**Background**
Builders of radio-controlled cars, model aircraft and small robots need a digital metal-gear servo motor for steering and joints. It turns a lever to the angle that the receiver commands and holds it there. It must drop into the servo bays and accept the levers that they already have.

**Goals**
- 2.35 N m at stall on 6 V, and 0.7 N m held steadily.
- 60° in 0.25 s or less, unloaded at 6 V.
- 180° of travel, with mechanical stops that survive a stall.
- Free play at the lever below 1.5°.
- A lever in the box with 2 mm link holes, the nearest within 20 mm of the axis and the farthest beyond 25 mm.
- Mass up to 70 g.

**Constraints**
- Bay: opening 41 x 22 mm, 33 mm deep below the mounting face, with a cut-out for the lead at the output end. Mounting holes 48.6 x 10.5 mm apart, 6.2 mm across for rubber mounts and open to the ends.
- Output axis on the centreline, 9.5 mm from the middle toward the lead. Nothing, lever included, more than 22 mm above the mounting face.
- Output: 25-tooth servo spline, 5.9 mm across, with an M3 thread for the user's screw.
- Supply 4.8 to 6.6 V, at most 3 A, through a three-way plug at 2.54 mm pitch with supply in the middle. Pulses of 500 to 2,500 microseconds.
- Dry use at -10 to 40 °C; no water rating.
- 100,000 a year; factory cost aim 8 US dollars.
- The maker is a small-drives firm with gear cutting, grinding, presses, plastics moulding, sheet-metal work, machining and electronics assembly. Its suppliers offer castings, forgings, powder-metal parts, heat treatment, springs, motors and bearings.

# The design

**What the stall asks of everything else**

1. **Load cases.** 2.35 N m is the sizing load. In a link hole 16.6 mm from the axis it makes 2.35 / 0.0166 = 142 N, which also tips the output shaft. The steady 0.7 N m sets the heating.

2. **Motor.** I choose a brushed iron-core motor, 16 mm across and 18 long: 10.2 mN m at 2.9 A, and 16,200 rpm unloaded. A brushless motor would run cooler, but it needs a third bridge leg and rotor sensing, and the 8 dollar aim rules that out. The board is to limit current to 2.9 A, just inside the 3 A allowed.

3. **Ratio.** At 92% a stage, four stages pass 72%. The torque needs at least 2.35 / (0.0102 x 0.72) = 320:1; the speed allows up to 405:1. I take 323:1, which gives 2.37 N m and 60° in 0.2 s.

**Folding 323:1 into a 21 mm wide case**

4. **Four spur stages.** The output wheel can be about 17.6 mm across inside 1.2 mm walls, which fixes the last stage at 10:34, module 0.5. With only two stages before it, each needs 9.7:1: 88 teeth at module 0.3, or 26 mm across. That is too wide. Three earlier stages fit: 9:48 and 11:49 at module 0.3, then 9:36 at 0.4.

5. **Two gear axes.** Shafts in a row would put 37.6 mm between motor and output, before adding their radii. So the train folds back. Gears 1 and 3 share a pin at x = -1.5; gear 2 stands over the motor at x = -10.5. The motor stands upright. Laid flat it would save 2 mm of height and cost a right-angle stage.

6. **Gear 2 over the motor pinion.** The motor axis is only 0.45 mm from gear 2's, so they cannot share a support. A hood on the deck covers the motor pinion and carries gear 2's lower bush in its roof. The second wheel is a top hat that turns around the hood, which puts its teeth low, beside the first pinion.

**Teeth, pins and bearings at 276 N**

7. **Gear materials.** The last mesh carries 2.35 / 0.0085 = 276 N. I estimate its flank pressure at 1,960 MPa at stall, so the gears of the last two stages are case-hardened 16MnCr5. The first mesh carries only 0.0102 / 0.00135 = 7.6 N, so its two gears are brass, which is quick to cut. The second wheel is 42CrMo4. Each compound pinion's teeth run on into a toothed hole in its wheel, so form carries the torque.

8. **Centre pin.** At stall the teeth load gear 3 with about 276 + 104 = 380 N sideways. About 150 N reaches the lower bush, 4.9 mm from the pinion's end: 150 x 4.9 / 0.77 = 950 MPa in a 1.99 mm pin. It is therefore bought hardened to 60 HRC.

9. **Output bearings.** At stall, link and mesh together put up to 380 N on the upper bearing at one end of travel and up to 210 N on the lower at the other; they stand 16 mm apart. A plain upper bush at a friction of 0.15 would alone take 0.15 x 380 N x 3 mm = 0.17 N m, 7% of the output. Two open 686 ball bearings, rated 440 N static, avoid that. A 5 mm wide shielded one would reach z = 41.2, above the boss at 40.7.

10. **Stops.** A 1.5 mm pin pressed into the gear would take 305 N at 1.75 mm: 305 x 1.75 / 0.33 = 1,600 MPa. A 3 mm lug in one with the gear replaces it. It meets two buttresses in the top cover about 5° beyond each end of travel.

**Knowing the angle for little money**

11. **Sensor.** A 5 kilohm potentiometer under the output costs less than a magnetic encoder. Its 220° covers the 190° between stops. A sprung acetal fork in the gear's foot grips its blade, so the coupling adds no play when new; the effect of the acetal's creep has to be tested.

12. **Board and wiring.** One board lies under the motor, whose tags solder straight into it. Four ribs above and four ledges below clamp it. It is to carry the controller, a MOSFET bridge, the current limit and a thermistor, which aren't in the model yet. The potentiometer's three wires plug in, with a loop long enough to reach the board outside the case. A rubber grommet, squeezed in its notch, grips the three-core lead.

**A case that holds gear centres**

13. **Material.** Machined aluminium would shed heat better, but it is twice as dense and needs machining on every piece. At 100,000 a year, three mouldings in PA6-GF30 serve both cost and mass. They ask for even walls, half a degree of draft and seats formed by the tool.

14. **Seams.** The middle case holds the lower shaft supports and the top cover the upper ones. Side lips 2.6 mm high engage before the cover's bushes meet the shafts, 1.8 mm short of closing. Slits in both seams let a blade open the case.

**Making**
- Three case parts, arm and potentiometer key: injection moulded. Grommet: moulded rubber.
- Output gear: metal injection moulded, because its lug blocks a hob; then tapped, case-hardened and ground on both journals.
- Other gears: turned and hobbed. Wheels 1 to 3 are broached for their pinions.
- Pin bushes: turned brass, knurled. Label: die-cut film. Board: etched FR4, placed and reflowed.
- Bought: motor, potentiometer, bearings, centre pin, screws, connectors.

**Assembly**
1. Press two bushes and a bearing, by its outer ring, into the middle case; do the same with the top cover.
2. Press pinions into wheels, the motor pinion on its shaft and the key into the output gear.
3. Slide gear 1 sideways under the hood's roof and push the centre pin through.
4. Fit potentiometer and motor from below and screw them down. A peg lets the motor in one way round only.
5. Plug in the potentiometer, seat the grommet with its lead, lay the board on its ribs and solder the motor tags.
6. Add gear 2, the output gear and gear 3; grease them.
7. Close both covers with four screws from below. Add label and arm.

For service, undo the arm's screw and pull off the arm; the four case screws then free both covers. The output shaft slips out of its bearings, so the gears come out by hand, gear 1 once its pin is drawn. A new motor means desoldering.

**Check against the brief**
- Stall torque: to be tested; 2.37 N m rests on the assumed 72%. It needs about 5.2 V at the plug with a cold winding, so it falls at 4.8 V. At 115 °C it would need 6.8 V, so 6 V gives only about 2.1 N m: a miss, unless the buyer confirms that the figure is meant cold. Otherwise the motor needs a winding of lower resistance but the same torque per ampere.
- Steady 0.7 N m: to be tested at 40 °C. It takes 0.86 A and makes 0.86² x 1.5 = 1.1 W in the winding.
- Speed: to be tested; 0.2 s at the motor's unloaded speed, before gear friction and starting.
- Travel: the 190° between stops leaves room for 180°, which the firmware has still to set. Stops at stall: to be tested, at about 60 MPa on the plastic.
- Free play: to be tested; estimated at 0.95°, mostly from the bores.
- Lever: met, holes from 16.6 to 28.6 mm.
- Mass: about 60 g, to be weighed.
- Bay: met. The case is 40 x 21 mm, reaches 29.8 mm below the mounting face and 19.8 mm above it with the arm; hole pattern and output axis are as given.
- Spline and screw: met, 25 teeth, 5.9 mm, M3.
- Plug: met, three ways at 2.54 mm, supply in the middle. Current: not shown; 2.9 A is only 3% under the 3 A, and 2.35 N m takes 2.87 A, so the limiter's tolerance has to be worked out. Supply range and pulse response: to be tested once firmware exists.
- Temperature range: to be tested.
- Cost: not costed. The brushed motor, potentiometer and moulded case serve it.

Some weak spots stay open. Stall is bearable for seconds only from cold, and for about 0.7 s at 115 °C: a jammed lever puts 2.9² x 1.5 = 12.6 W into the winding, which can scorch it and burn a hand. I therefore set the controller's firmware two limits. The first switches the motor off after 0.4 s at full drive without movement and tries again after 6 s. If the pulse calls the arm back sooner, it tries at once, but only once and for 0.1 s unless the arm moves; then the 6 s start afresh. So a jam gets half a second of stall at most before a full rest. That makes 6.3 J, or 8.6 J at 115 °C, where copper has 1.37 times its cold resistance. It warms the winding's copper, about 2 g, by 11 K at most: from about 115 °C at the steady load to 126 °C, with 130 °C allowed. Those 4 K rest on estimates: the winding's heat must be measured by its resistance, and the 0.4 s cut if it runs hotter. A lasting jam then averages 12.6 x 0.5 / 6.5 = 0.97 W, less than the steady 1.1 W, both reckoned at 1.5 ohm. The second limit switches a hot motor off by the thermistor and covers lighter overloads. The thermistor feels the can and not the winding, so its setting has still to be found in the 0.7 N m test at 40 °C. The firmware is not yet written; before release it must be, and it must be proven on a jammed servo. There is no slip clutch, so a crash loads the teeth and the centre pin, whose strength under shock must be worked out before release. There are no gaskets, and the bearings are open to dust. The potentiometer's track wears. Only the drag of gears and motor holds the arm when power is off or the controller has switched the motor off. The buyer has yet to say what life and dust to expect, and whether a load may sag.

design.py (build123d, millimetres) builds the pieces and their assembly, and ends with product, the parts list, where each made piece names the folder of its shop programs. Part 1 of 2:

FILE: design.py
"""Digital metal-gear servo, standard size: four spur stages, 323:1, 180 degrees, 2.35 N m at stall."""
import math

from build123d import *


# Case. Heights count from the screw heads; the three mouldings share this datum.
CASE_L, CASE_W, CASE_R = 40, 21, 1
WALL, INSIDE_R = 1.2, 0.3
DRAFT, LEAD_IN = 0.5, 0.3
Z_BOTTOM, Z_NOTCH, Z_LOW_SEAM, Z_HIGH_SEAM = 0.6, 1.4, 7.9, 23.6
Z_LUG, Z_ROOF, Z_PAD, Z_BOSS = 29.8, 38.2, 39.2, 40.7
SLIT_L, SLIT_H = 24.8, 0.3  # prising slits in both seams
LIP_H, LIP_T, LIP_PLAY = 0.8, 0.8, 0.05
GUIDE_H, GUIDE_T = 2.6, 1.1  # the side lips guide the top cover before its bushes meet the pins
LAP_INSET, LAP_WALL = 0.9, 1.5  # the bottom cover's sides carry a lip
SCREW_X, SCREW_Y = 18.1, 8.6
SCREW_D, SCREW_PITCH, SCREW_HEAD_D, SCREW_HEAD_H = 1.8, 0.8, 3.2, 1.4  # thread-forming screw K18
CASE_SCREW_L, POT_SCREW_L = 28, 5
SCREW_CLEAR, SCREW_PILOT, PILOT_DEPTH = 2, 1.5, 6.5
POST_R, NOTCH_R = 1.9, 1.75
CORNERS = [(sx * SCREW_X, sy * SCREW_Y) for sx in (1, -1) for sy in (-1, 1)]

# Top cover
LUG_L, LUG_W, LUG_T, LUG_R, LUG_COVE = 55.3, 20.2, 3, 1.3, 0.3
MOUNT_X, MOUNT_Y, MOUNT_D, MOUNT_MOUTH = 48.6, 10.5, 6.2, 3.3  # standard servo bay, holes for rubber mounts
SLOPE_X, SLOPE_DROP = -8.5, 1.7  # the roof falls toward the motor end
BEVEL_L, BEVEL_DROP = 2.2, 1.7  # and is bevelled at the cable end
PAD_FROM, PAD_TO, PAD_W, BULGE_R, NOSE_R = -13, 17.8, 18.8, 10.2, 5.3
BOSS_R, BOSS_EDGE, EDGE_R = 8.2, 0.8, 0.3
PAD_BLEND, BOSS_BLEND, SOFT_EDGE = 1.5, 0.5, 0.2
LABEL_X, LABEL_L, LABEL_W, LABEL_R, LABEL_SINK, LABEL_T = -5.5, 12.2, 15.8, 1.2, 0.3, 0.2
Z_CEILING = 37.9

# Gear train: (pinion teeth, wheel teeth, module), from the motor to the output
STAGES = [(9, 48, 0.3), (11, 49, 0.3), (9, 36, 0.4), (10, 34, 0.5)]
PRESSURE_ANGLE, SHIFT, TOPPING = 20, 0.4, 0.05  # pinions are shifted out and topped, wheels shifted in
BACKLASH = [0.02, 0.02, 0.02, 0.015]  # off each gear of a stage; its centres may close by 0.04
CENTRES = [(pinion + wheel) * module / 2 for pinion, wheel, module in STAGES]
OUTPUT_X = 9.5
CENTRE_X = OUTPUT_X - CENTRES[3]
SECOND_X = CENTRE_X - CENTRES[1]  # gear 2 stands over the motor
MOTOR_X = CENTRE_X - CENTRES[0]
WHEEL_FACE = [1, 1.8, 2.5, 4.2]
Z_WHEEL = [24.8, 26.3, 33.3, 28.6]  # undersides, 0.5 clear of what turns beneath
Z_GEARS_TOP, END_PLAY, PRESS, TOOTH_PRESS = 36, 0.1, 0.02, 0.02
PINION_1_L, PINION_2_L, JOURNAL_L = 3.7, 5.8, 1.9
Z_PINION_2 = Z_GEARS_TOP - PINION_2_L
Z_PINION_3 = Z_WHEEL[0] + PINION_1_L + END_PLAY
PINION_3_L, STUB_3_L = Z_GEARS_TOP - Z_PINION_3, Z_GEARS_TOP - Z_WHEEL[2]
HAT_D, HAT_BORE, HAT_ROOF = 10.4, 8.2, 2.6
HAT_H = Z_PINION_2 + HAT_ROOF - Z_WHEEL[1]
MOTOR_PINION_L, Z_MOTOR_PINION = 2.4, 24.1
PIN_D, PIN_PLAY, CENTRE_PIN_L = 2, 0.01, 15.2  # the play comes off gear 2's journals and off the pin
PINION_1_BORE, PINION_3_BORE, BORE_CHAMFER = 2.05, 2.03, 30  # reamed over size: the quench moves both bores, and the pressed wheels close them
BORE_MOUTH = LEAD_IN * math.tan(math.radians(BORE_CHAMFER))
BUSH_D, BUSH_L, BUSH_KNURL, BUSH_PROUD, BUSH_BOSS_R = 3.6, 2, 0.02, 0.2, 2.9
Z_LOW_BUSH, Z_HOOD_BUSH, Z_HIGH_BUSH = Z_WHEEL[0] - END_PLAY - BUSH_L, Z_PINION_2 - END_PLAY - BUSH_L, Z_GEARS_TOP + END_PLAY

# Output gear. Its bearings stand 16 apart: at stall, with the link in the inner hole, the upper carries 380 N and the lower 210 N.
BEARING_BORE, BEARING_D, BEARING_W, INNER_RING_D = 6, 13, 3.5, 7.4  # 686, open, static rating 440 N
SEAT_PRESS, JOURNAL_PLAY = 0.04, 0.01  # the outer rings are pressed into the mouldings, the shaft slips through the inner rings
JOURNAL_D = BEARING_BORE - JOURNAL_PLAY
BEARING_BAND, BUSH_BAND = [-0.065, SEAT_PRESS], [-0.065, 0.02]  # limits of the moulded seats, tight on ring and bush throughout
RELIEF_D, RELIEF_H, SHOULDER_D = 11.6, 0.2, 6.6  # a shoulder touches one ring only
Z_LOW_BEARING, Z_HIGH_BEARING, END_FLOAT, Z_SHAFT_END = Z_HIGH_SEAM - BEARING_W, 36.2, 0.1, 45.5
SEAT_R = BEARING_D / 2 + WALL
WEB_POCKET, WEB_POCKET_DEPTH, HUB_CORE_D, Z_HUB_CORE = (3.6, 6.2), 1.8, 2.2, 35.5  # cored for even walls
SPLINE_TEETH, SPLINE_D, SPLINE_ROOT, SPLINE_LAND = 25, 5.9, 5.3, 0.14  # 25T servo spline
SPLINE_L = 4.7
ARM_THREAD, ARM_THREAD_L, TAP_DRILL, TAP_DRILL_L = 3, 6, 2.5, 8  # M3
STOP_W, STOP_H, STOP_ANGLE = 3, 3.1, 95  # lug on the gear's face
Z_STOP, STOP_BACK, STOP_FOOT_X, STOP_CORE, STOP_CORE_D = 33.2, 2.9, 0, (4.9, 8), 1.5  # its buttresses in the cover
TRAVEL, POSE = 180, -16

# Potentiometer key: a fork in the foot of the output gear. The blade spreads each jaw by 0.15 against 2.4 N, so it turns 5 N mm without play
KEY_W, KEY_T, KEY_R, KEY_L, KEY_HEAD = 3.2, 3.6, 0.7, 9, 2
KEY_PRESS, JAW_ROOM, JAW_GRIP, Z_KEY = 0.04, 0.25, 0.4, Z_LOW_BEARING + RELIEF_H  # the grip is that at the jaws' root
POT_BLADE_T, POT_BLADE_L, POT_BLADE_IN = 1.5, 3, 2.6

# Arm, from the underside of its hub
Z_ARM, HUB_D, HUB_H = 41.1, 13.4, 4.3
HEAD_R, TIP_R, TIP_AT, BLADE_T = 8.7, 5, 28.6, 2.6
STEP_AT, STEP_H, STEP_BEVEL, STEP_CORNER = 10, 1.6, 35, 0.4
ARM_FIT = 0.01  # a thumb pushes it on the spline
RECESS_D, RECESS_FLOOR_D, RECESS_DEPTH, RECESS_WALL, ARM_HOLE = 11.4, 8.3, 2.5, 0.6, 3.9
LINK_HOLE, LINK_FIRST, LINK_PITCH, LINK_COUNT = 2, 16.6, 4, 4
ARM_H = HUB_H + BLADE_T + STEP_H

# Deck, motor and potentiometer
Z_DECK = 22
MOTOR_D, MOTOR_L, MOTOR_CAP, MOTOR_BOSS_D, MOTOR_BOSS_H, MOTOR_SHAFT = 16, 18, 2, 5, 1.2, 1.5
MOTOR_SCREW_Y, MOTOR_SCREW_D, MOTOR_SCREW_L, MOTOR_THREAD_L = 5.5, 1.6, 4, 3
TAG_Y, TAG_W, TAG_T, TAG_L = 6.2, 1, 0.3, 1.6
PEG_X, PEG_D, PEG_L = -5.5, 1.5, 1.6  # enters the one locating hole in the motor's face, which fixes its polarity
HOOD_R, HOOD_OPEN_X, Z_HOOD_ROOM, Z_HOOD = 3.7, -9.1, 26.9, Z_HOOD_BUSH + BUSH_L - BUSH_PROUD
BULKHEAD_X, BULKHEAD_T, BULKHEAD_H, RIB_T = -1.2, 0.9, 8, 0.9
Z_POT = 18.5  # the underside of the lower bearing's cup
POT_W, POT_H, POT_BUSH_D, POT_BUSH_H, POT_SHAFT = 10, 4.5, 4.5, 1.2, 3
POT_EAR_X, POT_EAR_T, POT_EAR_DROP = -7, 1, 3.5
POT_TAG_X, POT_TAG_PITCH, POT_TAG_L = 3.5, 2.5, 2

# Board
BOARD_L, BOARD_W, BOARD_T, Z_BOARD, BOARD_HOLE = 36.6, 17.4, 0.8, 3, 5.2
Z_BOARD_TOP = Z_BOARD + BOARD_T
TAG_HOLE, LEAD_HOLE = 1.3, 1
LEAD_PADS = [(13, k * 2.4) for k in (-1, 0, 1)]  # ground, supply, signal
TAG_PADS = [(MOTOR_X, s * TAG_Y) for s in (1, -1)]
CLAMP_X, CLAMP_Y, CLAMP_SQUEEZE = (BULKHEAD_X, 14.4), 7.3, 0.04  # four ribs of the middle case above it, four ledges of the bottom cover below
SOCKET_X, SOCKET_Y, SOCKET_L, SOCKET_W, SOCKET_H = 10.8, -6, 5, 2.9, 4.25  # JST SH, three ways: ground, wiper, 3.3 V along +X
SH_PLUG_L, SH_PLUG_W, SH_PLUG_H, SH_MATED_H, SH_PITCH = 4, 1.8, 5, 6.3, 1
LOOP_R, Z_LOOP = 3.2, 8.6  # the service loop of the potentiometer's wires

# Grommet and lead
Z_LEAD, WIRE_D, POT_WIRE_D = 9.5, 1.2, 0.6
FLANGE_W, FLANGE_H, FLANGE_T, FLANGE_BEAD = 6.8, 5, 1.3, 0.6
SNOUT_W, SNOUT_H, SNOUT_L, SNOUT_TAPER = 6, 3.8, 2.4, 5
NECK_W, NECK_H = 5.5, 2 * (Z_LEAD - Z_LOW_SEAM)  # the notch in the case
NECK_SQUEEZE, LEAD_GRIP = 0.3, 0.1  # closing the case squeezes the neck's walls by 17% onto the lead
LEAD_SLOT = (3 * WIRE_D - LEAD_GRIP, WIRE_D - LEAD_GRIP)
PLUG_L, PLUG_W, PLUG_T, PLUG_PITCH, CONTACT_W, CONTACT_L = 14, 7.9, 2.7, 2.54, 1.7, 11  # JR servo plug
PLUG_X, PLUG_Y = 52, 22
LEAD_WAY = [  # middle of the ribbon, heading, twist, pitch of the cores
    ((CASE_L / 2 + FLANGE_T + SNOUT_L, 0, Z_LEAD), (1, 0, 0), 0, WIRE_D),
    ((32, -0.3, 9.7), (1, 0, -0.05), 45, WIRE_D),
    ((41, -0.5, 7.9), (1, 0, -0.3), 55, WIRE_D),
    ((56, 0, 3), (1, 0.1, -0.2), 80, WIRE_D),
    ((68, PLUG_Y / 2, 2), (0, 1, 0), 70, WIRE_D),
    ((PLUG_X + 8, PLUG_Y - 0.5, 1.6), (-1, 0.25, 0), 20, WIRE_D + 0.2),
    ((PLUG_X, PLUG_Y, PLUG_T / 2), (-1, 0, 0), 0, PLUG_PITCH),
    ((PLUG_X + 1 + CONTACT_L - PLUG_L, PLUG_Y, PLUG_T / 2), (-1, 0, 0), 0, PLUG_PITCH),
]

UP = (Align.CENTER, Align.CENTER, Align.MIN)
DOWN = (Align.CENTER, Align.CENTER, Align.MAX)


def level(z):
    return Plane.XY.offset(z)


def drafted(plan, z_from, z_to, angle=DRAFT):
    """The plan, extruded from one height to another and narrowing by the draft."""
    way = Vector(0, 0, math.copysign(1, z_to - z_from))
    with BuildPart() as prism:
        for face in plan.faces():
            with BuildPart() as one:
                extrude(level(z_from) * face, amount=abs(z_to - z_from), dir=way)
                draft([f for f in one.faces() if abs(f.normal_at().Z) < 0.5], Plane((0, 0, z_from), z_dir=way), angle)
    return prism.part


def turned(corners):
    """A body of revolution about Z, from corners (radius, z)."""
    with BuildPart() as body:
        with BuildSketch(Plane.XZ):
            with BuildLine():
                Polyline(*corners, close=True)
            make_face()
        revolve(axis=Axis.Z)
    return body.part


def polar(radius, angle):
    return radius * math.cos(angle), radius * math.sin(angle)


class Teeth:
    """Involute teeth, the first one centred on +X."""

    def __init__(self, count, module, shift, backlash, topping=0):
        self.count, self.module, self.shift, self.backlash = count, module, shift, backlash
        self.pitch_r = count * module / 2
        self.base_r = self.pitch_r * math.cos(math.radians(PRESSURE_ANGLE))
        self.tip_r = self.pitch_r + (1 + shift - topping) * module
        self.root_r = self.pitch_r - (1.25 - shift) * module
        self.foot_r = max(self.base_r, self.root_r + 0.25 * module)
        self.socket_r = self.root_r + 0.45 * module

    def half(self, radius):
        """Half the angle that a tooth covers at this radius."""
        angle, local = math.radians(PRESSURE_ANGLE), math.acos(min(self.base_r / radius, 1))
        thickness = self.module * (math.pi / 2 + 2 * self.shift * math.tan(angle)) - self.backlash
        return thickness / (2 * self.pitch_r) + math.tan(angle) - angle - math.tan(local) + local

    def outline(self):
        radii = [self.foot_r + (self.tip_r - self.foot_r) * (k / 4) ** 1.5 for k in range(5)]
        step = 2 * math.pi / self.count
        with BuildSketch() as sketch:
            with BuildLine():
                for at in (k * step for k in range(self.count)):
                    rising = [polar(r, at - self.half(r)) for r in radii]
                    falling = [polar(r, at + self.half(r)) for r in reversed(radii)]
                    Spline(*rising)
                    ThreePointArc(rising[-1], polar(self.tip_r, at), falling[0])
                    Spline(*falling)
                    ThreePointArc(falling[-1], polar(self.root_r, at + step / 2), polar(self.foot_r, at + step - self.half(self.foot_r)))
            make_face()
        return sketch.sketch

    def socket(self, radius):
        """Corners of the toothed hole that grips these teeth, topped at this radius."""
        inner, outer = self.socket_r, radius - TOOTH_PRESS / 2
        corners = [(inner, -1), (outer, -1), (outer, 1), (inner, 1)]
        return [polar(r, 2 * math.pi * k / self.count + side * self.half(r)) for k in range(self.count) for r, side in corners]


PINIONS = [Teeth(pinion, module, SHIFT, backlash, TOPPING) for (pinion, _, module), backlash in zip(STAGES, BACKLASH)]
WHEELS = [Teeth(wheel, module, -SHIFT, backlash) for (_, wheel, module), backlash in zip(STAGES, BACKLASH)]
RATIOS = [wheel / pinion for pinion, wheel, _ in STAGES]


def spline_corners(smaller=0):
    """Corners of the spline's serrations; a socket is smaller by its press fit."""
    step, tip, root = 2 * math.pi / SPLINE_TEETH, (SPLINE_D - smaller) / 2, (SPLINE_ROOT - smaller) / 2
    crest, foot = SPLINE_LAND / SPLINE_D, step / 2 - SPLINE_LAND / SPLINE_ROOT
    return [polar(r, k * step + off) for k in range(SPLINE_TEETH) for r, off in ((root, -foot), (tip, -crest), (tip, crest), (root, foot))]


def case_plan(inset=0):
    with BuildSketch() as plan:
        RectangleRounded(CASE_L - 2 * inset, CASE_W - 2 * inset, max(CASE_R - inset, 0.5))
    return plan.sketch


def corner_plan(radius):
    """Four rounded squares that reach from each screw out over its corner."""
    with BuildSketch() as plan:
        with Locations(*[(x + math.copysign(radius, x), y + math.copysign(radius, y)) for x, y in CORNERS]):
            RectangleRounded(4 * radius, 4 * radius, radius)
    return plan.sketch


def case_room(z_rim, z_floor, side=WALL):
    """The room between the walls and the four screw posts"""
    with BuildSketch() as plan:
        Rectangle(CASE_L - 2 * WALL, CASE_W - 2 * side)
        add(corner_plan(POST_R), mode=Mode.SUBTRACT)
        fillet([v for v in plan.vertices() if abs(v.X) > CASE_L / 2 - WALL - 0.01 or abs(v.Y) > CASE_W / 2 - side - 0.01], INSIDE_R + 0.08)
    with BuildPart() as room:
        add(drafted(plan.sketch, z_rim, z_floor))
        fillet(room.edges().filter_by_position(Axis.Z, z_floor - 0.01, z_floor + 0.01), INSIDE_R)
    return room.part


def low_lip_plan(play=0):
    """The half-lap of the lower seam, along both sides."""
    with BuildSketch() as plan:
        Rectangle(2 * (SCREW_X - POST_R - 0.5 + play), CASE_W - 2 * (LAP_INSET - play))
    return plan.sketch


def pad_plan(inset=0):
    with BuildSketch() as plan:
        with Locations(((PAD_FROM + PAD_TO) / 2, 0)):
            RectangleRounded(PAD_TO - PAD_FROM - 2 * inset, PAD_W - 2 * inset, 0.6)
        with Locations((SECOND_X, 0)):
            Circle(NOSE_R - inset)
        with Locations((OUTPUT_X, 0)):
            Circle(BULGE_R - inset)
        Rectangle(2 * CASE_L, PAD_W - 2 * inset, mode=Mode.INTERSECT)
        fillet([v for v in plan.vertices() if 1 < abs(v.Y) < PAD_W / 2 - inset - 1], PAD_BLEND + inset)
    return plan.sketch


def roof_profile(inset=0):
    """The top cover from the side: sloped at the motor end, bevelled at the cable end."""
    end, top = CASE_L / 2, Z_ROOF - inset
    with BuildSketch(Plane.XZ) as profile:
        Polygon((-end, 0), (end, 0), (end, top - BEVEL_DROP), (end - BEVEL_L - inset / 3, top), (SLOPE_X, top), (-end, top - SLOPE_DROP), align=None)
        fillet(profile.vertices().group_by(Axis.Y)[-1], 1.5)
    return profile.sketch


def cored_ring(inner, outer, ribs):
    """A ring of pockets between ribs."""
    with BuildSketch() as plan:
        Circle(outer)
        Circle(inner, mode=Mode.SUBTRACT)
        with PolarLocations((inner + outer) / 2, ribs):
            Rectangle(outer, RIB_T, mode=Mode.SUBTRACT)
    return plan.sketch


def bearing_seat(z_mouth, way):
    """The room for an outer ring, from its mouth upward (way 1) or downward (-1): lead-in, full round seat, and relief under the inner ring."""
    r, relief = (BEARING_D - SEAT_PRESS) / 2, RELIEF_D / 2
    corners = [(0, 0), (r + LEAD_IN, 0), (r, LEAD_IN), (r, BEARING_W), (relief, BEARING_W), (relief, BEARING_W + RELIEF_H), (0, BEARING_W + RELIEF_H)]
    return turned([(radius, z_mouth + way * depth) for radius, depth in corners])


def bush_seat(z_mouth, way):
    """The room for a pin bush, likewise."""
    r, depth = BUSH_D / 2, BUSH_L - BUSH_PROUD
    return turned([(radius, z_mouth + way * z) for radius, z in ((0, 0), (r + 0.2, 0), (r, LEAD_IN), (r, depth), (0, depth))])


def key_plan(more=0):
    with BuildSketch() as plan:
        RectangleRounded(KEY_W + 2 * more, KEY_T + 2 * more, KEY_R + more)
    return plan.sketch


def clamp_plan():
    """Where the board's two long edges are clamped."""
    with BuildSketch() as plan:
        with Locations(*[(x, CLAMP_Y) for x in CLAMP_X]):
            Rectangle(WALL, CASE_W / 2 - LAP_INSET - CLAMP_Y, align=(Align.CENTER, Align.MIN))
        mirror(about=Plane.XZ)
    return plan.sketch


def stop_plan():
    """Two cored buttresses on the side walls, whose faces meet the stop lug squarely."""
    def corner(out, back):
        return Vector(OUTPUT_X, 0) + Vector(out, STOP_W / 2 + back).rotate(Axis.Z, STOP_ANGLE)

    inner, in_wall = BEARING_D / 2 + 0.15, corner(CASE_W / 2 - WALL + 0.4, 0)
    with BuildSketch() as plan:
        Polygon(corner(inner, 0), in_wall, (STOP_FOOT_X, in_wall.Y), corner(inner, STOP_BACK), align=None)
        mirror(about=Plane.XZ)
    return plan.sketch


def cross_recess(width):
    with BuildSketch() as plan:
        Rectangle(width, width / 4)
        Rectangle(width / 4, width)
    return plan.sketch


def make_top_cover():
    with BuildPart() as cover:
        # shell, widest at the lugs' underside
        add(drafted(case_plan(), Z_LUG, Z_ROOF + 1))
        extrude(roof_profile(), amount=CASE_W, both=True, mode=Mode.INTERSECT)
        eaves = [e for e in cover.edges() if e.bounding_box().min.Z > Z_ROOF - 2 and not (e.length > CASE_W - 1 and abs(e.center().Y) < 1)]
        fillet(eaves, EDGE_R)
        add(drafted(case_plan(), Z_LUG, Z_HIGH_SEAM))
        # raised pad, output boss and label recess
        with BuildPart() as pad:
            add(drafted(pad_plan(), Z_PAD - 3, Z_PAD, 1))
            fillet(pad.edges().group_by(Axis.Z)[-1], EDGE_R)
            with BuildSketch(level(Z_PAD)):
                with Locations((OUTPUT_X, 0)):
                    Circle(BOSS_R)
            extrude(amount=Z_BOSS - Z_PAD, taper=2)
            fillet([e for e in pad.edges().filter_by(GeomType.CIRCLE) if abs(e.radius - BOSS_R) < 0.01], BOSS_BLEND)
            fillet(pad.edges().sort_by(Axis.Z)[-1], BOSS_EDGE)
        with BuildSketch(level(Z_PAD)):
            with Locations((LABEL_X, 0)):
                RectangleRounded(LABEL_L, LABEL_W, LABEL_R)
        extrude(amount=-LABEL_SINK, mode=Mode.SUBTRACT)
        # lugs with four open holes
        with BuildSketch(mode=Mode.PRIVATE) as lugs:
            RectangleRounded(LUG_L, LUG_W, LUG_R)
            with GridLocations(MOUNT_X, MOUNT_Y, 2, 2):
                Circle(MOUNT_D / 2, mode=Mode.SUBTRACT)
            with GridLocations(MOUNT_X + MOUNT_D, MOUNT_Y, 2, 2):
                Rectangle(MOUNT_D, MOUNT_MOUTH, mode=Mode.SUBTRACT)
            fillet([v for v in lugs.vertices() if abs(v.X) > MOUNT_X / 2 + 1 and abs(abs(abs(v.Y) - MOUNT_Y / 2) - MOUNT_MOUTH / 2) < 0.01], 0.4)
        with BuildPart() as plate:
            add(drafted(lugs.sketch, Z_LUG, Z_LUG + LUG_T))
            fillet(plate.edges().group_by(Axis.Z)[-1], SOFT_EDGE)
        with BuildSketch(Plane.XZ):
            with Locations((0, Z_LUG + LUG_T)):
                Rectangle(CASE_L + 2 * LUG_COVE - 0.1, LUG_COVE, align=(Align.CENTER, Align.MIN))
            with Locations((0, Z_LUG + LUG_T + LUG_COVE)):
                with GridLocations(CASE_L + 2 * LUG_COVE - 0.1, 0, 2, 1):
                    Circle(LUG_COVE, mode=Mode.SUBTRACT)
        extrude(amount=CASE_W / 2 - CASE_R, both=True)
        # gear room, higher under the pad
        with BuildSketch(mode=Mode.PRIVATE) as under_pad:
            add(pad_plan(WALL))
            add(corner_plan(POST_R + 0.3), mode=Mode.SUBTRACT)
            with Locations((OUTPUT_X, 0)):
                Circle(BULGE_R - WALL + 0.1, mode=Mode.SUBTRACT)
        with BuildPart(mode=Mode.SUBTRACT):
            add(case_room(Z_HIGH_SEAM, Z_ROOF))
            extrude(roof_profile(WALL), amount=CASE_W, both=True, mode=Mode.INTERSECT)
            add(drafted(under_pad.faces().sort_by(Axis.X)[0], Z_CEILING - 3, Z_CEILING, 1))
        # bosses for the upper bearing and two bushes
        with Locations((OUTPUT_X, 0, Z_HIGH_BEARING)):
            Cylinder(SEAT_R, Z_CEILING - Z_HIGH_BEARING, align=UP)
            Cylinder(BEARING_BORE / 2 + 0.2, Z_BOSS - Z_HIGH_BEARING, align=UP, mode=Mode.SUBTRACT)
        with Locations((OUTPUT_X, 0)):
            add(bearing_seat(Z_HIGH_BEARING, 1), mode=Mode.SUBTRACT)
        with Locations(*[(x, 0, Z_HIGH_BUSH + BUSH_PROUD) for x in (CENTRE_X, SECOND_X)]):
            Cylinder(BUSH_BOSS_R, BUSH_L - BUSH_PROUD + 0.1, align=UP)
            add(bush_seat(0, 1), mode=Mode.SUBTRACT)
        # stops, about 5 degrees beyond each end of the travel
        add(drafted(stop_plan(), Z_CEILING + 0.1, Z_STOP))
        with Locations(*[(STOP_CORE[0], side * STOP_CORE[1], Z_STOP) for side in (-1, 1)]):
            Cone(STOP_CORE_D / 2, STOP_CORE_D / 2 - 0.1, Z_ROOF - WALL - Z_STOP, align=UP, mode=Mode.SUBTRACT)
        # pilot holes for the case screws, and the slits of the upper seam
        with Locations(*[(x, y, Z_HIGH_SEAM) for x, y in CORNERS]):
            Cylinder(SCREW_PILOT / 2, PILOT_DEPTH, align=UP, mode=Mode.SUBTRACT)
            Cone(SCREW_CLEAR / 2, SCREW_PILOT / 2, 0.5, align=UP, mode=Mode.SUBTRACT)
        with Locations((0, 0, Z_HIGH_SEAM)):
            Box(SLIT_L, CASE_W + 1, SLIT_H, align=UP, mode=Mode.SUBTRACT)
    return cover.part


def make_middle_case():
    with BuildPart() as case:
        # a cup, open below; its floor is the gear deck
        add(drafted(case_plan(), Z_LOW_SEAM, Z_HIGH_SEAM))
        add(case_room(Z_LOW_SEAM, Z_DECK), mode=Mode.SUBTRACT)
        extrude(level(Z_LOW_SEAM) * low_lip_plan(LIP_PLAY), amount=LIP_H + 0.1, mode=Mode.SUBTRACT)  # rebate for the bottom cover's lips
        # lips that guide and locate the top cover
        with BuildSketch(mode=Mode.PRIVATE) as side_lips:
            with GridLocations(0, CASE_W - 2 * (WALL + LIP_PLAY) - GUIDE_T, 1, 2):
                Rectangle(2 * (SCREW_X - POST_R - 0.5), GUIDE_T)
        with BuildPart() as guides:
            add(drafted(side_lips.sketch, Z_HIGH_SEAM, Z_HIGH_SEAM + GUIDE_H, 1))
            chamfer([e for e in guides.edges().group_by(Axis.Z)[-1] if abs(e.center().Y) > CASE_W / 2 - WALL - GUIDE_T / 4], LEAD_IN)
        with BuildSketch(mode=Mode.PRIVATE) as end_lips:
            with GridLocations(CASE_L - 2 * (WALL + LIP_PLAY) - LIP_T, 0, 2, 1):
                Rectangle(LIP_T, 2 * (SCREW_Y - POST_R - 0.5))
        add(drafted(end_lips.sketch, Z_HIGH_SEAM, Z_HIGH_SEAM + LIP_H, 5))
        # hood over the motor pinion, open toward gear 1; its roof holds the lower bush of gear 2
        with BuildSketch(mode=Mode.PRIVATE) as hood:
            with Locations((SECOND_X, 0)):
                Circle(HOOD_R)
            with Locations((HOOD_OPEN_X, 0)):
                Rectangle(HOOD_R, 2 * HOOD_R, align=(Align.MIN, Align.CENTER), mode=Mode.SUBTRACT)
        add(drafted(hood.sketch, Z_HIGH_SEAM, Z_HOOD))
        with Locations((MOTOR_X, 0, Z_DECK)):
            Cone(MOTOR_BOSS_D / 2 + 0.05, MOTOR_BOSS_D / 2, Z_HOOD_ROOM - Z_DECK, align=UP, mode=Mode.SUBTRACT)
            Cone(MOTOR_BOSS_D / 2 + LEAD_IN, MOTOR_BOSS_D / 2, LEAD_IN, align=UP, mode=Mode.SUBTRACT)
            with GridLocations(0, 2 * MOTOR_SCREW_Y, 1, 2):
                Cylinder(MOTOR_SCREW_D / 2 + 0.1, Z_HIGH_SEAM - Z_DECK, align=UP, mode=Mode.SUBTRACT)
        with Locations((MOTOR_X, 0, Z_HOOD_ROOM)):
            Cone(MOTOR_BOSS_D / 2, MOTOR_BOSS_D / 2 - 0.05, Z_HOOD - Z_HOOD_ROOM, align=UP)
        with Locations((SECOND_X, 0)):
            add(bush_seat(Z_HOOD, -1), mode=Mode.SUBTRACT)
        # boss for the centre pin's bush
        with Locations((CENTRE_X, 0, Z_LOW_BUSH + BUSH_L - BUSH_PROUD)):
            Cylinder(BUSH_BOSS_R, BUSH_L - BUSH_PROUD, align=DOWN)
            add(bush_seat(0, -1), mode=Mode.SUBTRACT)
        # under the deck: the motor's peg and bulkhead
        with BuildPart() as peg:
            with Locations((MOTOR_X + PEG_X, 0, Z_DECK)):
                Cylinder(PEG_D / 2, PEG_L, align=DOWN)
            chamfer(peg.edges().sort_by(Axis.Z)[0], LEAD_IN)
        with BuildSketch(mode=Mode.PRIVATE) as bulkhead:
            with Locations((BULKHEAD_X, 0)):
                Rectangle(BULKHEAD_T + 0.1, CASE_W - WALL)
        add(drafted(bulkhead.sketch, Z_DECK, Z_DECK - BULKHEAD_H))
        # the lower bearing's cup; the potentiometer's cheeks, tied to the walls, and its screw boss
        with Locations((OUTPUT_X, 0, Z_POT)):
            Cone(SEAT_R - 0.05, SEAT_R, Z_DECK - Z_POT, align=UP)
        with BuildSketch(mode=Mode.PRIVATE) as pocket:
            with Locations((OUTPUT_X, 0)):
                with GridLocations(0, POT_W + RIB_T + 0.2, 1, 2):
                    Rectangle(POT_W - 1, RIB_T + 0.1)
                with GridLocations(0, (POT_W + CASE_W) / 2, 1, 2):
                    Rectangle(RIB_T + 0.1, (CASE_W - POT_W) / 2 - WALL)
            with Locations((OUTPUT_X + POT_EAR_X, 0)):
                Circle(POST_R)
        add(drafted(pocket.sketch, Z_DECK, Z_POT - POT_EAR_DROP))
        with Locations((OUTPUT_X + POT_EAR_X, 0, Z_POT - POT_EAR_DROP)):
            Cylinder(SCREW_PILOT / 2, POT_SCREW_L - POT_EAR_T + 0.5, align=UP, mode=Mode.SUBTRACT)
            Cone(SCREW_CLEAR / 2, SCREW_PILOT / 2, LEAD_IN, align=UP, mode=Mode.SUBTRACT)
        with Locations((OUTPUT_X, 0)):
            add(bearing_seat(Z_HIGH_SEAM, -1), mode=Mode.SUBTRACT)
        with Locations((OUTPUT_X, 0, Z_POT)):
            Cylinder(POT_BUSH_D / 2 + 0.05, Z_LOW_BEARING - Z_POT, align=UP, mode=Mode.SUBTRACT)
            Cone(POT_BUSH_D / 2 + LEAD_IN, POT_BUSH_D / 2, LEAD_IN, align=UP, mode=Mode.SUBTRACT)
        # screw holes, the grommet's notch and the slits of the lower seam
        with Locations(*[(x, y, Z_LOW_SEAM) for x, y in CORNERS]):
            Cone(SCREW_CLEAR / 2 + 0.1, SCREW_CLEAR / 2 - 0.05, Z_HIGH_SEAM - Z_LOW_SEAM, align=UP, mode=Mode.SUBTRACT)
        with BuildSketch(Plane.YZ.offset(CASE_L / 2)):
            with Locations((0, Z_LEAD)):
                Trapezoid(NECK_W, NECK_H, 88)
        extrude(amount=WALL + 0.5, both=True, mode=Mode.SUBTRACT)
        with Locations((0, 0, Z_LOW_SEAM)):
            Box(SLIT_L, CASE_W + 1, SLIT_H, align=UP, mode=Mode.SUBTRACT)
        # ribs that reach down to the board, stepped back from the bottom cover's sides
        with BuildPart():
            add(drafted(clamp_plan(), Z_DECK, Z_BOARD_TOP))
            with BuildSketch(mode=Mode.PRIVATE) as sides:
                with GridLocations(0, CASE_W - 0.1, 1, 2):
                    Rectangle(CASE_L, 2 * (LAP_WALL + 0.2))
            add(drafted(sides.sketch, Z_BOARD_TOP, Z_LOW_SEAM + LIP_H + 0.1), mode=Mode.SUBTRACT)
    return case.part


def make_bottom_cover():
    z_floor = Z_BOTTOM + WALL
    with BuildPart() as cover:
        add(drafted(case_plan(), Z_LOW_SEAM, Z_BOTTOM))
        fillet(cover.edges().group_by(Axis.Z)[0], EDGE_R)
        extrude(level(Z_BOTTOM) * corner_plan(NOTCH_R), amount=Z_NOTCH - Z_BOTTOM, mode=Mode.SUBTRACT)
        extrude(level(Z_LOW_SEAM) * low_lip_plan(), amount=LIP_H)  # lips that locate the middle case
        add(case_room(Z_LOW_SEAM + LIP_H, z_floor, LAP_WALL), mode=Mode.SUBTRACT)
        with Locations(*[(x, y, Z_NOTCH) for x, y in CORNERS]):
            Cone(SCREW_CLEAR / 2 - 0.05, SCREW_CLEAR / 2 + 0.05, Z_LOW_SEAM - Z_NOTCH, align=UP, mode=Mode.SUBTRACT)
        add(drafted(clamp_plan(), z_floor, Z_BOARD + CLAMP_SQUEEZE, 1))  # ledges under the board
    return cover.part


def make_arm():
    lean = math.asin((HEAD_R - TIP_R) / TIP_AT)
    (head_x, head_y), (tip_x, tip_y) = polar(HEAD_R, -lean), polar(TIP_R, -lean)
    with BuildSketch() as plan:
        Circle(HEAD_R)
        with Locations((0, -TIP_AT)):
            Circle(TIP_R)
        Polygon((head_x, head_y), (-head_x, head_y), (-tip_x, tip_y - TIP_AT), (tip_x, tip_y - TIP_AT), align=None)
    with BuildPart() as arm:
        # blade, and the bevelled step over the hub
        add(drafted(plan.sketch, HUB_H + BLADE_T, HUB_H, 1))
        fillet(arm.edges().group_by(Axis.Z)[0], EDGE_R)
        with BuildSketch(level(HUB_H + BLADE_T)):
            add(plan.sketch)
            with Locations((0, -STEP_AT)):
                Rectangle(2 * HEAD_R, TIP_AT, align=(Align.CENTER, Align.MAX), mode=Mode.SUBTRACT)
        extrude(amount=STEP_H, taper=STEP_BEVEL)
        fillet([e for e in arm.edges().filter_by(GeomType.LINE) if abs(e.center().Z - ARM_H + STEP_H / 2) < 0.01 and e.center().Y < -STEP_AT / 2], STEP_CORNER)
        fillet(arm.edges().group_by(Axis.Z)[-1], SOFT_EDGE)
        with BuildPart() as hub:
            Cone(HUB_D / 2 - 0.05, HUB_D / 2 + 0.05, HUB_H, align=UP)
            fillet(hub.edges().sort_by(Axis.Z)[0], EDGE_R)
        # screw recess and linkage holes
        with Locations((0, 0, ARM_H)):
            Cone(RECESS_FLOOR_D / 2, RECESS_D / 2, RECESS_DEPTH - RECESS_WALL, align=DOWN, mode=Mode.SUBTRACT)
            Cylinder(RECESS_FLOOR_D / 2, RECESS_DEPTH, align=DOWN, mode=Mode.SUBTRACT)
            Cylinder(ARM_HOLE / 2, ARM_H, align=DOWN, mode=Mode.SUBTRACT)
        with Locations(*[(0, -LINK_FIRST - k * LINK_PITCH, HUB_H) for k in range(LINK_COUNT)]):
            Cylinder(LINK_HOLE / 2, BLADE_T, align=UP, mode=Mode.SUBTRACT)
        # 25T spline socket with its lead-in, and pockets that keep the hub's walls even
        with BuildSketch():
            Polygon(*spline_corners(ARM_FIT), align=None)
        extrude(amount=Z_SHAFT_END - Z_ARM, mode=Mode.SUBTRACT)
        Cone(SPLINE_D / 2 + 0.2, SPLINE_ROOT / 2 - 0.1, 0.7, align=UP, mode=Mode.SUBTRACT)
        add(drafted(cored_ring(SPLINE_D / 2 + 1.3, HUB_D / 2 - WALL, 6), 0, HUB_H + 0.2, 1), mode=Mode.SUBTRACT)
    return arm.part


def make_label():
    with BuildPart() as label:
        with BuildSketch():
            RectangleRounded(LABEL_L - 0.4, LABEL_W - 0.4, LABEL_R)
        extrude(amount=LABEL_T)
    return label.part


def make_grommet():
    """Its origin is the middle of the lead, on the case's outer face."""
    with BuildPart() as grommet:
        for start in (0, -WALL - 0.05 - FLANGE_T):
            with BuildPart() as flange:
                with BuildSketch(Plane.YZ.offset(start)):
                    RectangleRounded(FLANGE_W, FLANGE_H, 1.2)
                extrude(amount=FLANGE_T)
                fillet(flange.edges().group_by(Axis.X)[0] + flange.edges().group_by(Axis.X)[-1], FLANGE_BEAD)
        with BuildSketch(Plane.YZ):
            Trapezoid(NECK_W + NECK_SQUEEZE, NECK_H + NECK_SQUEEZE, 88)
        extrude(amount=-WALL - 0.05)
        with BuildPart() as snout:
            with BuildSketch(Plane.YZ.offset(FLANGE_T - 0.3)):
                RectangleRounded(SNOUT_W, SNOUT_H, 0.9)
            extrude(amount=SNOUT_L + 0.3, taper=SNOUT_TAPER)
            fillet(snout.edges().group_by(Axis.X)[-1], 0.4)
        with BuildSketch(Plane.YZ):
            SlotOverall(*LEAD_SLOT)
        extrude(amount=FLANGE_T + SNOUT_L, both=True, mode=Mode.SUBTRACT)
    return grommet.part


def pinion(teeth, length, stub_l, stub_on_top=False, bore=0):
    """A pinion whose teeth, topped at the pitch circle, run on into its wheel; both ends lead in"""
    pitch, outside = teeth.pitch_r, teeth.tip_r + 0.1
    corners = [(bore / 2, 0), (pitch - LEAD_IN, 0), (pitch, LEAD_IN), (pitch, stub_l), (outside, stub_l), (outside, length - LEAD_IN - 0.1), (teeth.tip_r - LEAD_IN, length)]
    corners += [(bore / 2 + BORE_MOUTH, length), (bore / 2, length - LEAD_IN)] if bore else [(0, length)]
    with BuildPart() as gear:
        extrude(teeth.outline(), amount=length)
        add(turned([(r, length - z if stub_on_top else z) for r, z in corners]), mode=Mode.INTERSECT)
    return gear.part


def make_pinion_1():
    return pinion(PINIONS[1], PINION_1_L, WHEEL_FACE[0], bore=PINION_1_BORE)


def make_pinion_2():
    """Cut on its own shaft, which runs in a bush at each end"""
    with BuildPart() as gear:
        add(pinion(PINIONS[2], PINION_2_L, HAT_ROOF))
        with Locations((0, 0, -JOURNAL_L)):
            add(make_pin(PIN_D - PIN_PLAY, PINION_2_L + 2 * JOURNAL_L))
    return gear.part


def make_pinion_3():
    return pinion(PINIONS[3], PINION_3_L, STUB_3_L, stub_on_top=True, bore=PINION_3_BORE)


def make_motor_pinion():
    with BuildPart() as gear:
        extrude(PINIONS[0].outline(), amount=MOTOR_PINION_L)
        Cylinder((MOTOR_SHAFT - PRESS) / 2, MOTOR_PINION_L, align=UP, mode=Mode.SUBTRACT)
        Cone((MOTOR_SHAFT - PRESS) / 2 + BORE_MOUTH, (MOTOR_SHAFT - PRESS) / 2, LEAD_IN, align=UP, mode=Mode.SUBTRACT)
    return gear.part


def wheel_socket(stage):
    """The broached hole of this stage's wheel, for the next stage's pinion."""
    return PINIONS[stage + 1].socket(PINIONS[stage + 1].pitch_r)


def socket_mouth(stage, z, way):
    """The countersink that leads the pinion in, from z upward (way 1) or downward (-1)."""
    r = PINIONS[stage + 1].socket_r + LEAD_IN
    return turned([(0, z), (r, z), (r - 2 * LEAD_IN, z + way * 2 * LEAD_IN), (0, z + way * 2 * LEAD_IN)])


def flat_wheel(stage, z_mouth, way):
    with BuildPart() as wheel:
        with BuildSketch():
            add(WHEELS[stage].outline())
            Polygon(*wheel_socket(stage), align=None, mode=Mode.SUBTRACT)
        extrude(amount=WHEEL_FACE[stage])
        add(socket_mouth(stage, z_mouth, way), mode=Mode.SUBTRACT)
    return wheel.part


def make_wheel_1():
    return flat_wheel(0, WHEEL_FACE[0], -1)


def make_wheel_2():
    """A top hat that covers the hood over the motor pinion"""
    with BuildPart() as wheel:
        extrude(WHEELS[1].outline(), amount=WHEEL_FACE[1])
        Cylinder(HAT_D / 2, HAT_H, align=UP)
        chamfer(wheel.edges().sort_by(Axis.Z)[-1], 0.3)
        Cylinder(HAT_BORE / 2, HAT_H - HAT_ROOF, align=UP, mode=Mode.SUBTRACT)
        with BuildSketch():
            Polygon(*wheel_socket(1), align=None)
        extrude(amount=HAT_H, mode=Mode.SUBTRACT)
        add(socket_mouth(1, HAT_H, -1), mode=Mode.SUBTRACT)
    return wheel.part


def make_wheel_3():
    return flat_wheel(2, 0, 1)


SHAFT_L = Z_SHAFT_END - Z_WHEEL[3]
HIGH_SHOULDER, LOW_SHOULDER, FOOT = Z_HIGH_BEARING - END_FLOAT - Z_WHEEL[3], Z_HIGH_SEAM - Z_WHEEL[3], Z_LOW_BEARING - Z_WHEEL[3]


def make_output_gear():
    """Its underside is z = 0. At neutral the stop lug points along +X."""
    with BuildPart() as gear:
        extrude(WHEELS[3].outline(), amount=WHEEL_FACE[3])
        # stop lug, rooted in the sector that never meshes
        with BuildSketch(mode=Mode.PRIVATE) as lug:
            RectangleRounded(WHEELS[3].tip_r + 0.05, STOP_W, 0.4, align=(Align.MIN, Align.CENTER))
        add(drafted(lug.sketch, 0, WHEEL_FACE[3] + STOP_H))
        # a shoulder and a journal for each bearing, and the spline
        Cone(SHOULDER_D / 2 + 0.07, SHOULDER_D / 2, HIGH_SHOULDER, align=UP)
        Cone(SHOULDER_D / 2, SHOULDER_D / 2 + 0.07, -LOW_SHOULDER, align=DOWN)
        with Locations((0, 0, FOOT)):
            Cylinder(JOURNAL_D / 2, SHAFT_L - SPLINE_L - FOOT, align=UP)
        chamfer(gear.edges().sort_by(Axis.Z)[0], LEAD_IN)
        with BuildPart() as spline:
            with Locations((0, 0, SHAFT_L)):
                Cylinder(SPLINE_D / 2 + 0.05, SPLINE_L, align=DOWN)
            chamfer(spline.edges().sort_by(Axis.Z)[-1], 0.4)
            with BuildSketch():
                Polygon(*spline_corners(), align=None)
            extrude(amount=SHAFT_L, mode=Mode.INTERSECT)
        # tapped hole for the arm screw
        with Locations((0, 0, SHAFT_L)):
            Cylinder(ARM_THREAD / 2, ARM_THREAD_L, align=DOWN, mode=Mode.SUBTRACT)
            Cylinder(TAP_DRILL / 2, TAP_DRILL_L, align=DOWN, mode=Mode.SUBTRACT)
            Cone(ARM_THREAD / 2, ARM_THREAD / 2 + 0.2, 0.2, align=DOWN, mode=Mode.SUBTRACT)
        # pocket for the potentiometer's key, and the cores of hub and web
        floor, opening = Z_KEY + KEY_L - Z_WHEEL[3], (KEY_L - KEY_HEAD) * math.tan(math.radians(DRAFT))
        extrude(level(floor) * key_plan(), amount=-KEY_HEAD, mode=Mode.SUBTRACT)
        sections = (FOOT, opening + BORE_MOUTH), (FOOT + LEAD_IN, opening), (floor - KEY_HEAD, 0)
        loft([level(z) * key_plan(more) for z, more in sections], ruled=True, mode=Mode.SUBTRACT)
        with Locations((0, 0, FOOT)):
            Cone(HUB_CORE_D / 2 + 0.1, HUB_CORE_D / 2 - 0.05, Z_HUB_CORE - Z_LOW_BEARING, align=UP, mode=Mode.SUBTRACT)
        inner, outer = WEB_POCKET
        add(turned([(inner, 0), (outer, 0), (outer - 0.1, WEB_POCKET_DEPTH), (inner + 0.1, WEB_POCKET_DEPTH)]), mode=Mode.SUBTRACT)
    return gear.part


def make_pot_key():
    """The tips of its jaws are z = 0; its head is pressed into the output gear"""
    jaw_l = KEY_L - KEY_HEAD
    with BuildPart() as key:
        extrude(level(jaw_l) * key_plan(KEY_PRESS / 2), amount=KEY_HEAD)
        chamfer(key.edges().group_by(Axis.Z)[-1], LEAD_IN)
        with BuildSketch(mode=Mode.PRIVATE) as jaws:
            add(key_plan(-JAW_ROOM))
            Rectangle(KEY_W, POT_BLADE_T - JAW_GRIP, mode=Mode.SUBTRACT)
        add(drafted(jaws.sketch, jaw_l, 0))
        chamfer(key.edges().group_by(Axis.Z)[0].filter_by(Axis.X).filter_by_position(Axis.Y, -POT_BLADE_T / 2, POT_BLADE_T / 2), LEAD_IN)
    return key.part


def make_pin_bush():
    """The pin enters from above."""
    with BuildPart() as bush:
        Cylinder(BUSH_D / 2 + BUSH_KNURL, BUSH_L, align=UP)  # a straight knurl, drawn plain
        chamfer(bush.edges().filter_by(GeomType.CIRCLE), 0.15)
        Cylinder(PIN_D / 2, BUSH_L, align=UP, mode=Mode.SUBTRACT)
        chamfer(bush.edges(Select.LAST).sort_by(Axis.Z)[-1], LEAD_IN)
    return bush.part


def make_board():
    with BuildPart() as board:
        with BuildSketch():
            Rectangle(BOARD_L, BOARD_W)
            add(corner_plan(POST_R + 0.3), mode=Mode.SUBTRACT)
            with Locations((MOTOR_X, 0)):
                Circle(BOARD_HOLE / 2, mode=Mode.SUBTRACT)
            for pads, hole in ((TAG_PADS, TAG_HOLE), (LEAD_PADS, LEAD_HOLE)):
                with Locations(*pads):
                    Circle(hole / 2, mode=Mode.SUBTRACT)
        extrude(amount=BOARD_T)
    return board.part


# Bought parts


def make_pin(diameter, length):
    with BuildPart() as pin:
        Cylinder(diameter / 2, length, align=UP)
        chamfer(pin.edges().filter_by(GeomType.CIRCLE), LEAD_IN)
    return pin.part


def make_screw(diameter, length):
    """Cross-recessed pan head; the shank points to -Z."""
    with BuildPart() as screw:
        Cylinder(SCREW_HEAD_D / 2, SCREW_HEAD_H, align=UP)
        fillet(screw.edges().sort_by(Axis.Z)[-1], 0.6)
        Cylinder(diameter / 2, length, align=DOWN)
        chamfer(screw.edges().sort_by(Axis.Z)[0], 0.25)
        extrude(level(SCREW_HEAD_H) * cross_recess(1.7), amount=-0.9, mode=Mode.SUBTRACT)
    return screw.part


def make_inner_ring():
    """Balls and cage are drawn as part of the outer ring"""
    with BuildPart() as ring:
        Cylinder(INNER_RING_D / 2, BEARING_W, align=UP)
        Cylinder(BEARING_BORE / 2, BEARING_W, align=UP, mode=Mode.SUBTRACT)
    return ring.part


def make_outer_ring():
    with BuildPart() as ring:
        Cylinder(BEARING_D / 2, BEARING_W, align=UP)
        chamfer(ring.edges().filter_by(GeomType.CIRCLE), 0.1)
        Cylinder(INNER_RING_D / 2 + 0.04, BEARING_W, align=UP, mode=Mode.SUBTRACT)
        with Locations((0, 0, 0), (0, 0, BEARING_W)):  # the cage lies below the faces
            Cylinder(RELIEF_D / 2, 0.8, mode=Mode.SUBTRACT)
    return ring.part


def make_motor_can():
    """Its front face is z = 0."""
    with BuildPart() as can:
        Cylinder(MOTOR_D / 2, MOTOR_L - MOTOR_CAP, align=DOWN)
        fillet(can.edges().sort_by(Axis.Z)[-1], 0.6)
        Cylinder(MOTOR_D / 2 - 0.2, MOTOR_L, align=DOWN)
        with Locations((0, 0, -MOTOR_L / 2)):
            Cylinder(MOTOR_BOSS_D / 2, MOTOR_L + 2 * MOTOR_BOSS_H)
        with Locations((0, 0, -MOTOR_L)):
            with GridLocations(0, 2 * TAG_Y, 1, 2):
                Box(TAG_W, TAG_T, TAG_L, align=DOWN)
        with GridLocations(0, 2 * MOTOR_SCREW_Y, 1, 2):
            Cylinder(MOTOR_SCREW_D / 2, MOTOR_THREAD_L, align=DOWN, mode=Mode.SUBTRACT)
        with Locations((PEG_X, 0)):  # locating hole
            Cylinder(PEG_D / 2 + 0.05, MOTOR_THREAD_L, align=DOWN, mode=Mode.SUBTRACT)
        Cylinder(MOTOR_SHAFT / 2 + 0.03, 2 * MOTOR_L + 4 * MOTOR_BOSS_H, mode=Mode.SUBTRACT)
        with Locations((0, 0, -MOTOR_THREAD_L - 1)):
            Cylinder(MOTOR_D / 2 - 2.3, MOTOR_L - MOTOR_CAP - MOTOR_THREAD_L - 1, align=DOWN, mode=Mode.SUBTRACT)
    return can.part


def make_motor_rotor():
    with BuildPart() as rotor:
        with Locations((0, 0, -MOTOR_L - MOTOR_BOSS_H + 0.1)):
            Cylinder(MOTOR_SHAFT / 2, Z_MOTOR_PINION + MOTOR_PINION_L - Z_DECK + MOTOR_L + MOTOR_BOSS_H - 0.1, align=UP)
        chamfer(rotor.edges().filter_by(GeomType.CIRCLE), 0.15)
        with Locations((0, 0, -MOTOR_THREAD_L - 1.1)):
            Cylinder(MOTOR_D / 2 - 2.6, MOTOR_L - MOTOR_CAP - MOTOR_THREAD_L - 1.2, align=DOWN)
    return rotor.part


def make_pot_body():
    """The face that lies against the bearing's cup is z = 0."""
    with BuildPart() as pot:
        with BuildSketch():
            RectangleRounded(POT_W, POT_W, 1)
        extrude(amount=-POT_H)
        Cylinder(POT_BUSH_D / 2, POT_BUSH_H, align=UP)
        with BuildSketch(level(-POT_EAR_DROP)):
            SlotCenterPoint((POT_EAR_X + 1.5, 0), (POT_EAR_X, 0), 2 * POST_R)
            with Locations((POT_EAR_X, 0)):
                Circle(SCREW_CLEAR / 2, mode=Mode.SUBTRACT)
        extrude(amount=-POT_EAR_T)
        with Locations((POT_TAG_X, 0, -POT_H)):
            with GridLocations(0, POT_TAG_PITCH, 1, 3):
                Box(0.3, 1, POT_TAG_L, align=DOWN)
        with Locations((0, 0, 1 - POT_H)):
            Cylinder(POT_SHAFT / 2 + 0.03, POT_H + POT_BUSH_H, align=UP, mode=Mode.SUBTRACT)
    return pot.part


def make_pot_shaft():
    blade_from = Z_KEY + POT_BLADE_IN - POT_BLADE_L - Z_POT
    with BuildPart() as shaft:
        with Locations((0, 0, blade_from)):
            Cylinder(POT_SHAFT / 2, blade_from + POT_H - 1.05, align=DOWN)
        with BuildSketch(level(blade_from)):
            Circle(POT_SHAFT / 2)
            Rectangle(POT_SHAFT, POT_BLADE_T, mode=Mode.INTERSECT)
        extrude(amount=POT_BLADE_L)
        chamfer(shaft.edges().group_by(Axis.Z)[-1], LEAD_IN)
    return shaft.part

def sh_plug_plan(play=0):
    """Two ribs along one side key the plug."""
    with BuildSketch() as plan:
        Rectangle(SH_PLUG_L + 2 * play, SH_PLUG_W + 2 * play)
        with Locations((0, SH_PLUG_W / 2 + play)):
            Rectangle(SH_PLUG_L - 1.2 - 2 * play, 0.6, mode=Mode.SUBTRACT)
    return plan.sketch


def make_pot_socket():
    """It stands on the board at z = 0; its contacts aren't drawn"""
    with BuildPart() as socket:
        Box(SOCKET_L, SOCKET_W, SOCKET_H, align=UP)
        extrude(level(SH_MATED_H - SH_PLUG_H) * sh_plug_plan(0.02), amount=SH_PLUG_H, mode=Mode.SUBTRACT)
    return socket.part


def make_pot_plug():
    """The wires leave at z = 0."""
    with BuildPart() as plug:
        extrude(sh_plug_plan(), amount=-SH_PLUG_H)
        Box(SOCKET_L, SH_PLUG_W, 0.8, align=DOWN)  # grip
        with GridLocations(SH_PITCH, 0, 3, 1):
            Cylinder(POT_WIRE_D / 2 + 0.05, SH_PLUG_H / 2, align=DOWN, mode=Mode.SUBTRACT)
    return plug.part


def make_plug_housing():
    """The wires enter at x = 0; two bevelled edges key it."""
    with BuildPart() as housing:
        Box(PLUG_L, PLUG_W, PLUG_T, align=(Align.MAX, Align.CENTER, Align.CENTER))
        chamfer(housing.edges().filter_by(Axis.X).group_by(Axis.Z)[-1], 0.6)
        with GridLocations(0, PLUG_PITCH, 1, 3):
            Box(PLUG_L - 1, CONTACT_W, CONTACT_W, align=(Align.MAX, Align.CENTER, Align.CENTER), mode=Mode.SUBTRACT)
            Box(2 * PLUG_L, 0.9, 0.9, mode=Mode.SUBTRACT)
            with Locations((-PLUG_L / 2, 0, 0)):  # latch windows
                Box(3, 1.2, PLUG_T, align=UP, mode=Mode.SUBTRACT)
    return housing.part


def make_plug_contact():
    with BuildPart() as contact:
        with Locations((1 - PLUG_L, 0, 0)):
            Box(CONTACT_L, CONTACT_W, CONTACT_W, align=(Align.MIN, Align.CENTER, Align.CENTER))
            Box(CONTACT_L, 0.64, 0.64, mode=Mode.SUBTRACT)
    return contact.part


def meshed(angle, teeth, mate, toward):
    """The angle at which mate, lying in the direction toward, meshes with teeth turned to angle."""
    return (toward + 180 + 180 / mate.count - (angle - toward) * teeth.count / mate.count) % 360


GEAR_3_ANGLE = meshed(POSE, WHEELS[3], PINIONS[3], 180)
GEAR_2_ANGLE = meshed(GEAR_3_ANGLE, WHEELS[2], PINIONS[2], 180)
GEAR_1_ANGLE = meshed(GEAR_2_ANGLE, WHEELS[1], PINIONS[1], 0)
MOTOR_ANGLE = meshed(GEAR_1_ANGLE, WHEELS[0], PINIONS[0], 180)


def at(x, z, angle=0, y=0):
    return Location((x, y, z), (0, 0, angle))


def head_down(x, y, z):
    return Location((x, y, z), (180, 0, 0))


def lead_core(k):
    """Core k (-1 brown, 0 red, 1 orange) from its pad through the grommet to the plug. The 300 mm lead is drawn short"""
    pad_x, pad_y = LEAD_PADS[k + 1]
    bend = 3.5 * WIRE_D
    way = [([pad_x, pad_y, Z_BOARD_TOP], [0, 0, 1]), ([pad_x, pad_y, Z_LEAD - bend], [0, 0, 1]), ([pad_x + bend, k * WIRE_D, Z_LEAD], [1, 0, 0])]
    for point, heading, twist, pitch in LEAD_WAY:
        side = Vector(0, 0, 1).cross(Vector(heading)).normalized()
        across = side * math.cos(math.radians(twist)) - Vector(0, 0, math.sin(math.radians(twist)))
        way.append(([round(v, 2) for v in Vector(point) + across * k * pitch], list(heading)))
    return [["frame", point, heading] for point, heading in way]


def pot_wire(k):
    """Wire k (-1 ground, 0 wiper, 1 supply) from the plug round a loop to its tag. It is about 33 long, so the plug is reached with the board out of the case."""
    x, r, bend = SOCKET_X + k * SH_PITCH, LOOP_R + k * SH_PITCH, 3.5 * POT_WIRE_D
    z_plug, z_tag, centre_x = Z_BOARD_TOP + SH_MATED_H, Z_POT - POT_H - POT_TAG_L + 1, SOCKET_X - LOOP_R
    way = [([x, SOCKET_Y, z_plug], [0, 0, 1]), ([x, SOCKET_Y + bend, z_plug + bend], [0, 1, 0]), ([x, -1, z_plug], [0, 1, -1.3]),
           ([x, LOOP_R, Z_LOOP], [0, 1, 0]), ([centre_x, LOOP_R + r, Z_LOOP], [-1, 0, 0]), ([centre_x - r, LOOP_R, Z_LOOP + 1], [0, -1, 0.6]),
           ([centre_x, LOOP_R - r, z_tag - 1], [1, -0.1 - 0.2 * k, 0.5]), ([OUTPUT_X + POT_TAG_X - 0.15, -k * POT_TAG_PITCH, z_tag], [1, -0.3 * k, 0])]
    return [["frame", point, heading] for point, heading in way]


if __name__ == "__main__":
    bush, inner_ring, outer_ring, contact = make_pin_bush(), make_inner_ring(), make_outer_ring(), make_plug_contact()
    case_screw, motor_screw = make_screw(SCREW_D, CASE_SCREW_L), make_screw(MOTOR_SCREW_D, MOTOR_SCREW_L)
    assembly = Compound(children=[
        Location() * make_middle_case(),  # Middle case-1
        Location() * make_top_cover(),  # Top cover-1
        Location() * make_bottom_cover(),  # Bottom cover-1
        at(LABEL_X, Z_PAD - LABEL_SINK) * make_label(),  # Label-1
        at(CASE_L / 2, Z_LEAD) * make_grommet(),  # Grommet-1
        *[head_down(x, y, Z_NOTCH) * case_screw for x, y in CORNERS],  # Case screw
        at(OUTPUT_X, Z_ARM, POSE) * make_arm(),  # Arm-1
        at(OUTPUT_X, Z_WHEEL[3], POSE) * make_output_gear(),  # Output gear-1
        at(OUTPUT_X, Z_KEY, POSE) * make_pot_key(),  # Potentiometer key-1
        *[at(OUTPUT_X, z) * inner_ring for z in (Z_LOW_BEARING, Z_HIGH_BEARING)],  # Bearing inner ring
        *[at(OUTPUT_X, z) * outer_ring for z in (Z_LOW_BEARING, Z_HIGH_BEARING)],  # Bearing outer ring
        at(CENTRE_X, Z_PINION_3, GEAR_3_ANGLE) * make_pinion_3(),  # Third pinion-1
        at(CENTRE_X, Z_WHEEL[2], GEAR_3_ANGLE) * make_wheel_3(),  # Third wheel-1
        at(SECOND_X, Z_PINION_2, GEAR_2_ANGLE) * make_pinion_2(),  # Second pinion-1
        at(SECOND_X, Z_WHEEL[1], GEAR_2_ANGLE) * make_wheel_2(),  # Second wheel-1
        at(CENTRE_X, Z_WHEEL[0], GEAR_1_ANGLE) * make_pinion_1(),  # First pinion-1
        at(CENTRE_X, Z_WHEEL[0], GEAR_1_ANGLE) * make_wheel_1(),  # First wheel-1
        at(MOTOR_X, Z_MOTOR_PINION, MOTOR_ANGLE) * make_motor_pinion(),  # Motor pinion-1
        at(CENTRE_X, Z_LOW_BUSH) * make_pin(PIN_D - PIN_PLAY, CENTRE_PIN_L),  # Centre pin-1
        *[at(x, z) * bush for x, z in ((CENTRE_X, Z_LOW_BUSH), (SECOND_X, Z_HOOD_BUSH))],  # Pin bush
        *[head_down(x, 0, Z_HIGH_BUSH + BUSH_L) * bush for x in (CENTRE_X, SECOND_X)],  # Pin bush
        at(MOTOR_X, Z_DECK) * make_motor_can(),  # Motor can-1
        at(MOTOR_X, Z_DECK) * make_motor_rotor(),  # Motor rotor-1
        *[at(MOTOR_X, Z_HIGH_SEAM, y=s * MOTOR_SCREW_Y) * motor_screw for s in (-1, 1)],  # Motor screw
        at(OUTPUT_X, Z_POT) * make_pot_body(),  # Potentiometer body-1
        at(OUTPUT_X, Z_POT, POSE) * make_pot_shaft(),  # Potentiometer shaft-1
        head_down(OUTPUT_X + POT_EAR_X, 0, Z_POT - POT_EAR_DROP - POT_EAR_T) * make_screw(SCREW_D, POT_SCREW_L),  # Potentiometer screw-1
        at(0, Z_BOARD) * make_board(),  # Board-1
        at(SOCKET_X, Z_BOARD_TOP, y=SOCKET_Y) * make_pot_socket(),  # Potentiometer socket-1
        at(SOCKET_X, Z_BOARD_TOP + SH_MATED_H, y=SOCKET_Y) * make_pot_plug(),  # Potentiometer plug-1
        at(PLUG_X, PLUG_T / 2, y=PLUG_Y) * make_plug_housing(),  # Plug housing-1
        *[at(PLUG_X, PLUG_T / 2, y=PLUG_Y + k * PLUG_PITCH) * contact for k in (-1, 0, 1)],  # Plug contact
    ])

    CASE_PLASTIC = {"material": "PA6-GF30", "finish": "#1f1f22 plastic"}
    BRASS = {"material": "brass C360", "finish": "brass"}
    GEAR_STEEL = {"material": "case-hardening steel 16MnCr5", "finish": "steel"}
    MOTOR = "brushed iron-core DC motor 16 x 18 with locating hole, 6 V, 16200 rpm, 1.5 ohm, 10.2 mN m at 2.9 A, winding to 130 C"
    POT = "servo potentiometer 10 mm, 5k linear, 220 deg, 0.05 W, blade shaft, running torque 2 mN m at most"
    BEARING = "open ball bearing 686, 6 x 13 x 3.5, static rating 440 N"
    SH = "JST SH connector, 3 ways at 1.0, 1 A: top-entry socket BM03B-SRSS-TB and plug SHR-03V-S-B on the potentiometer's wires"
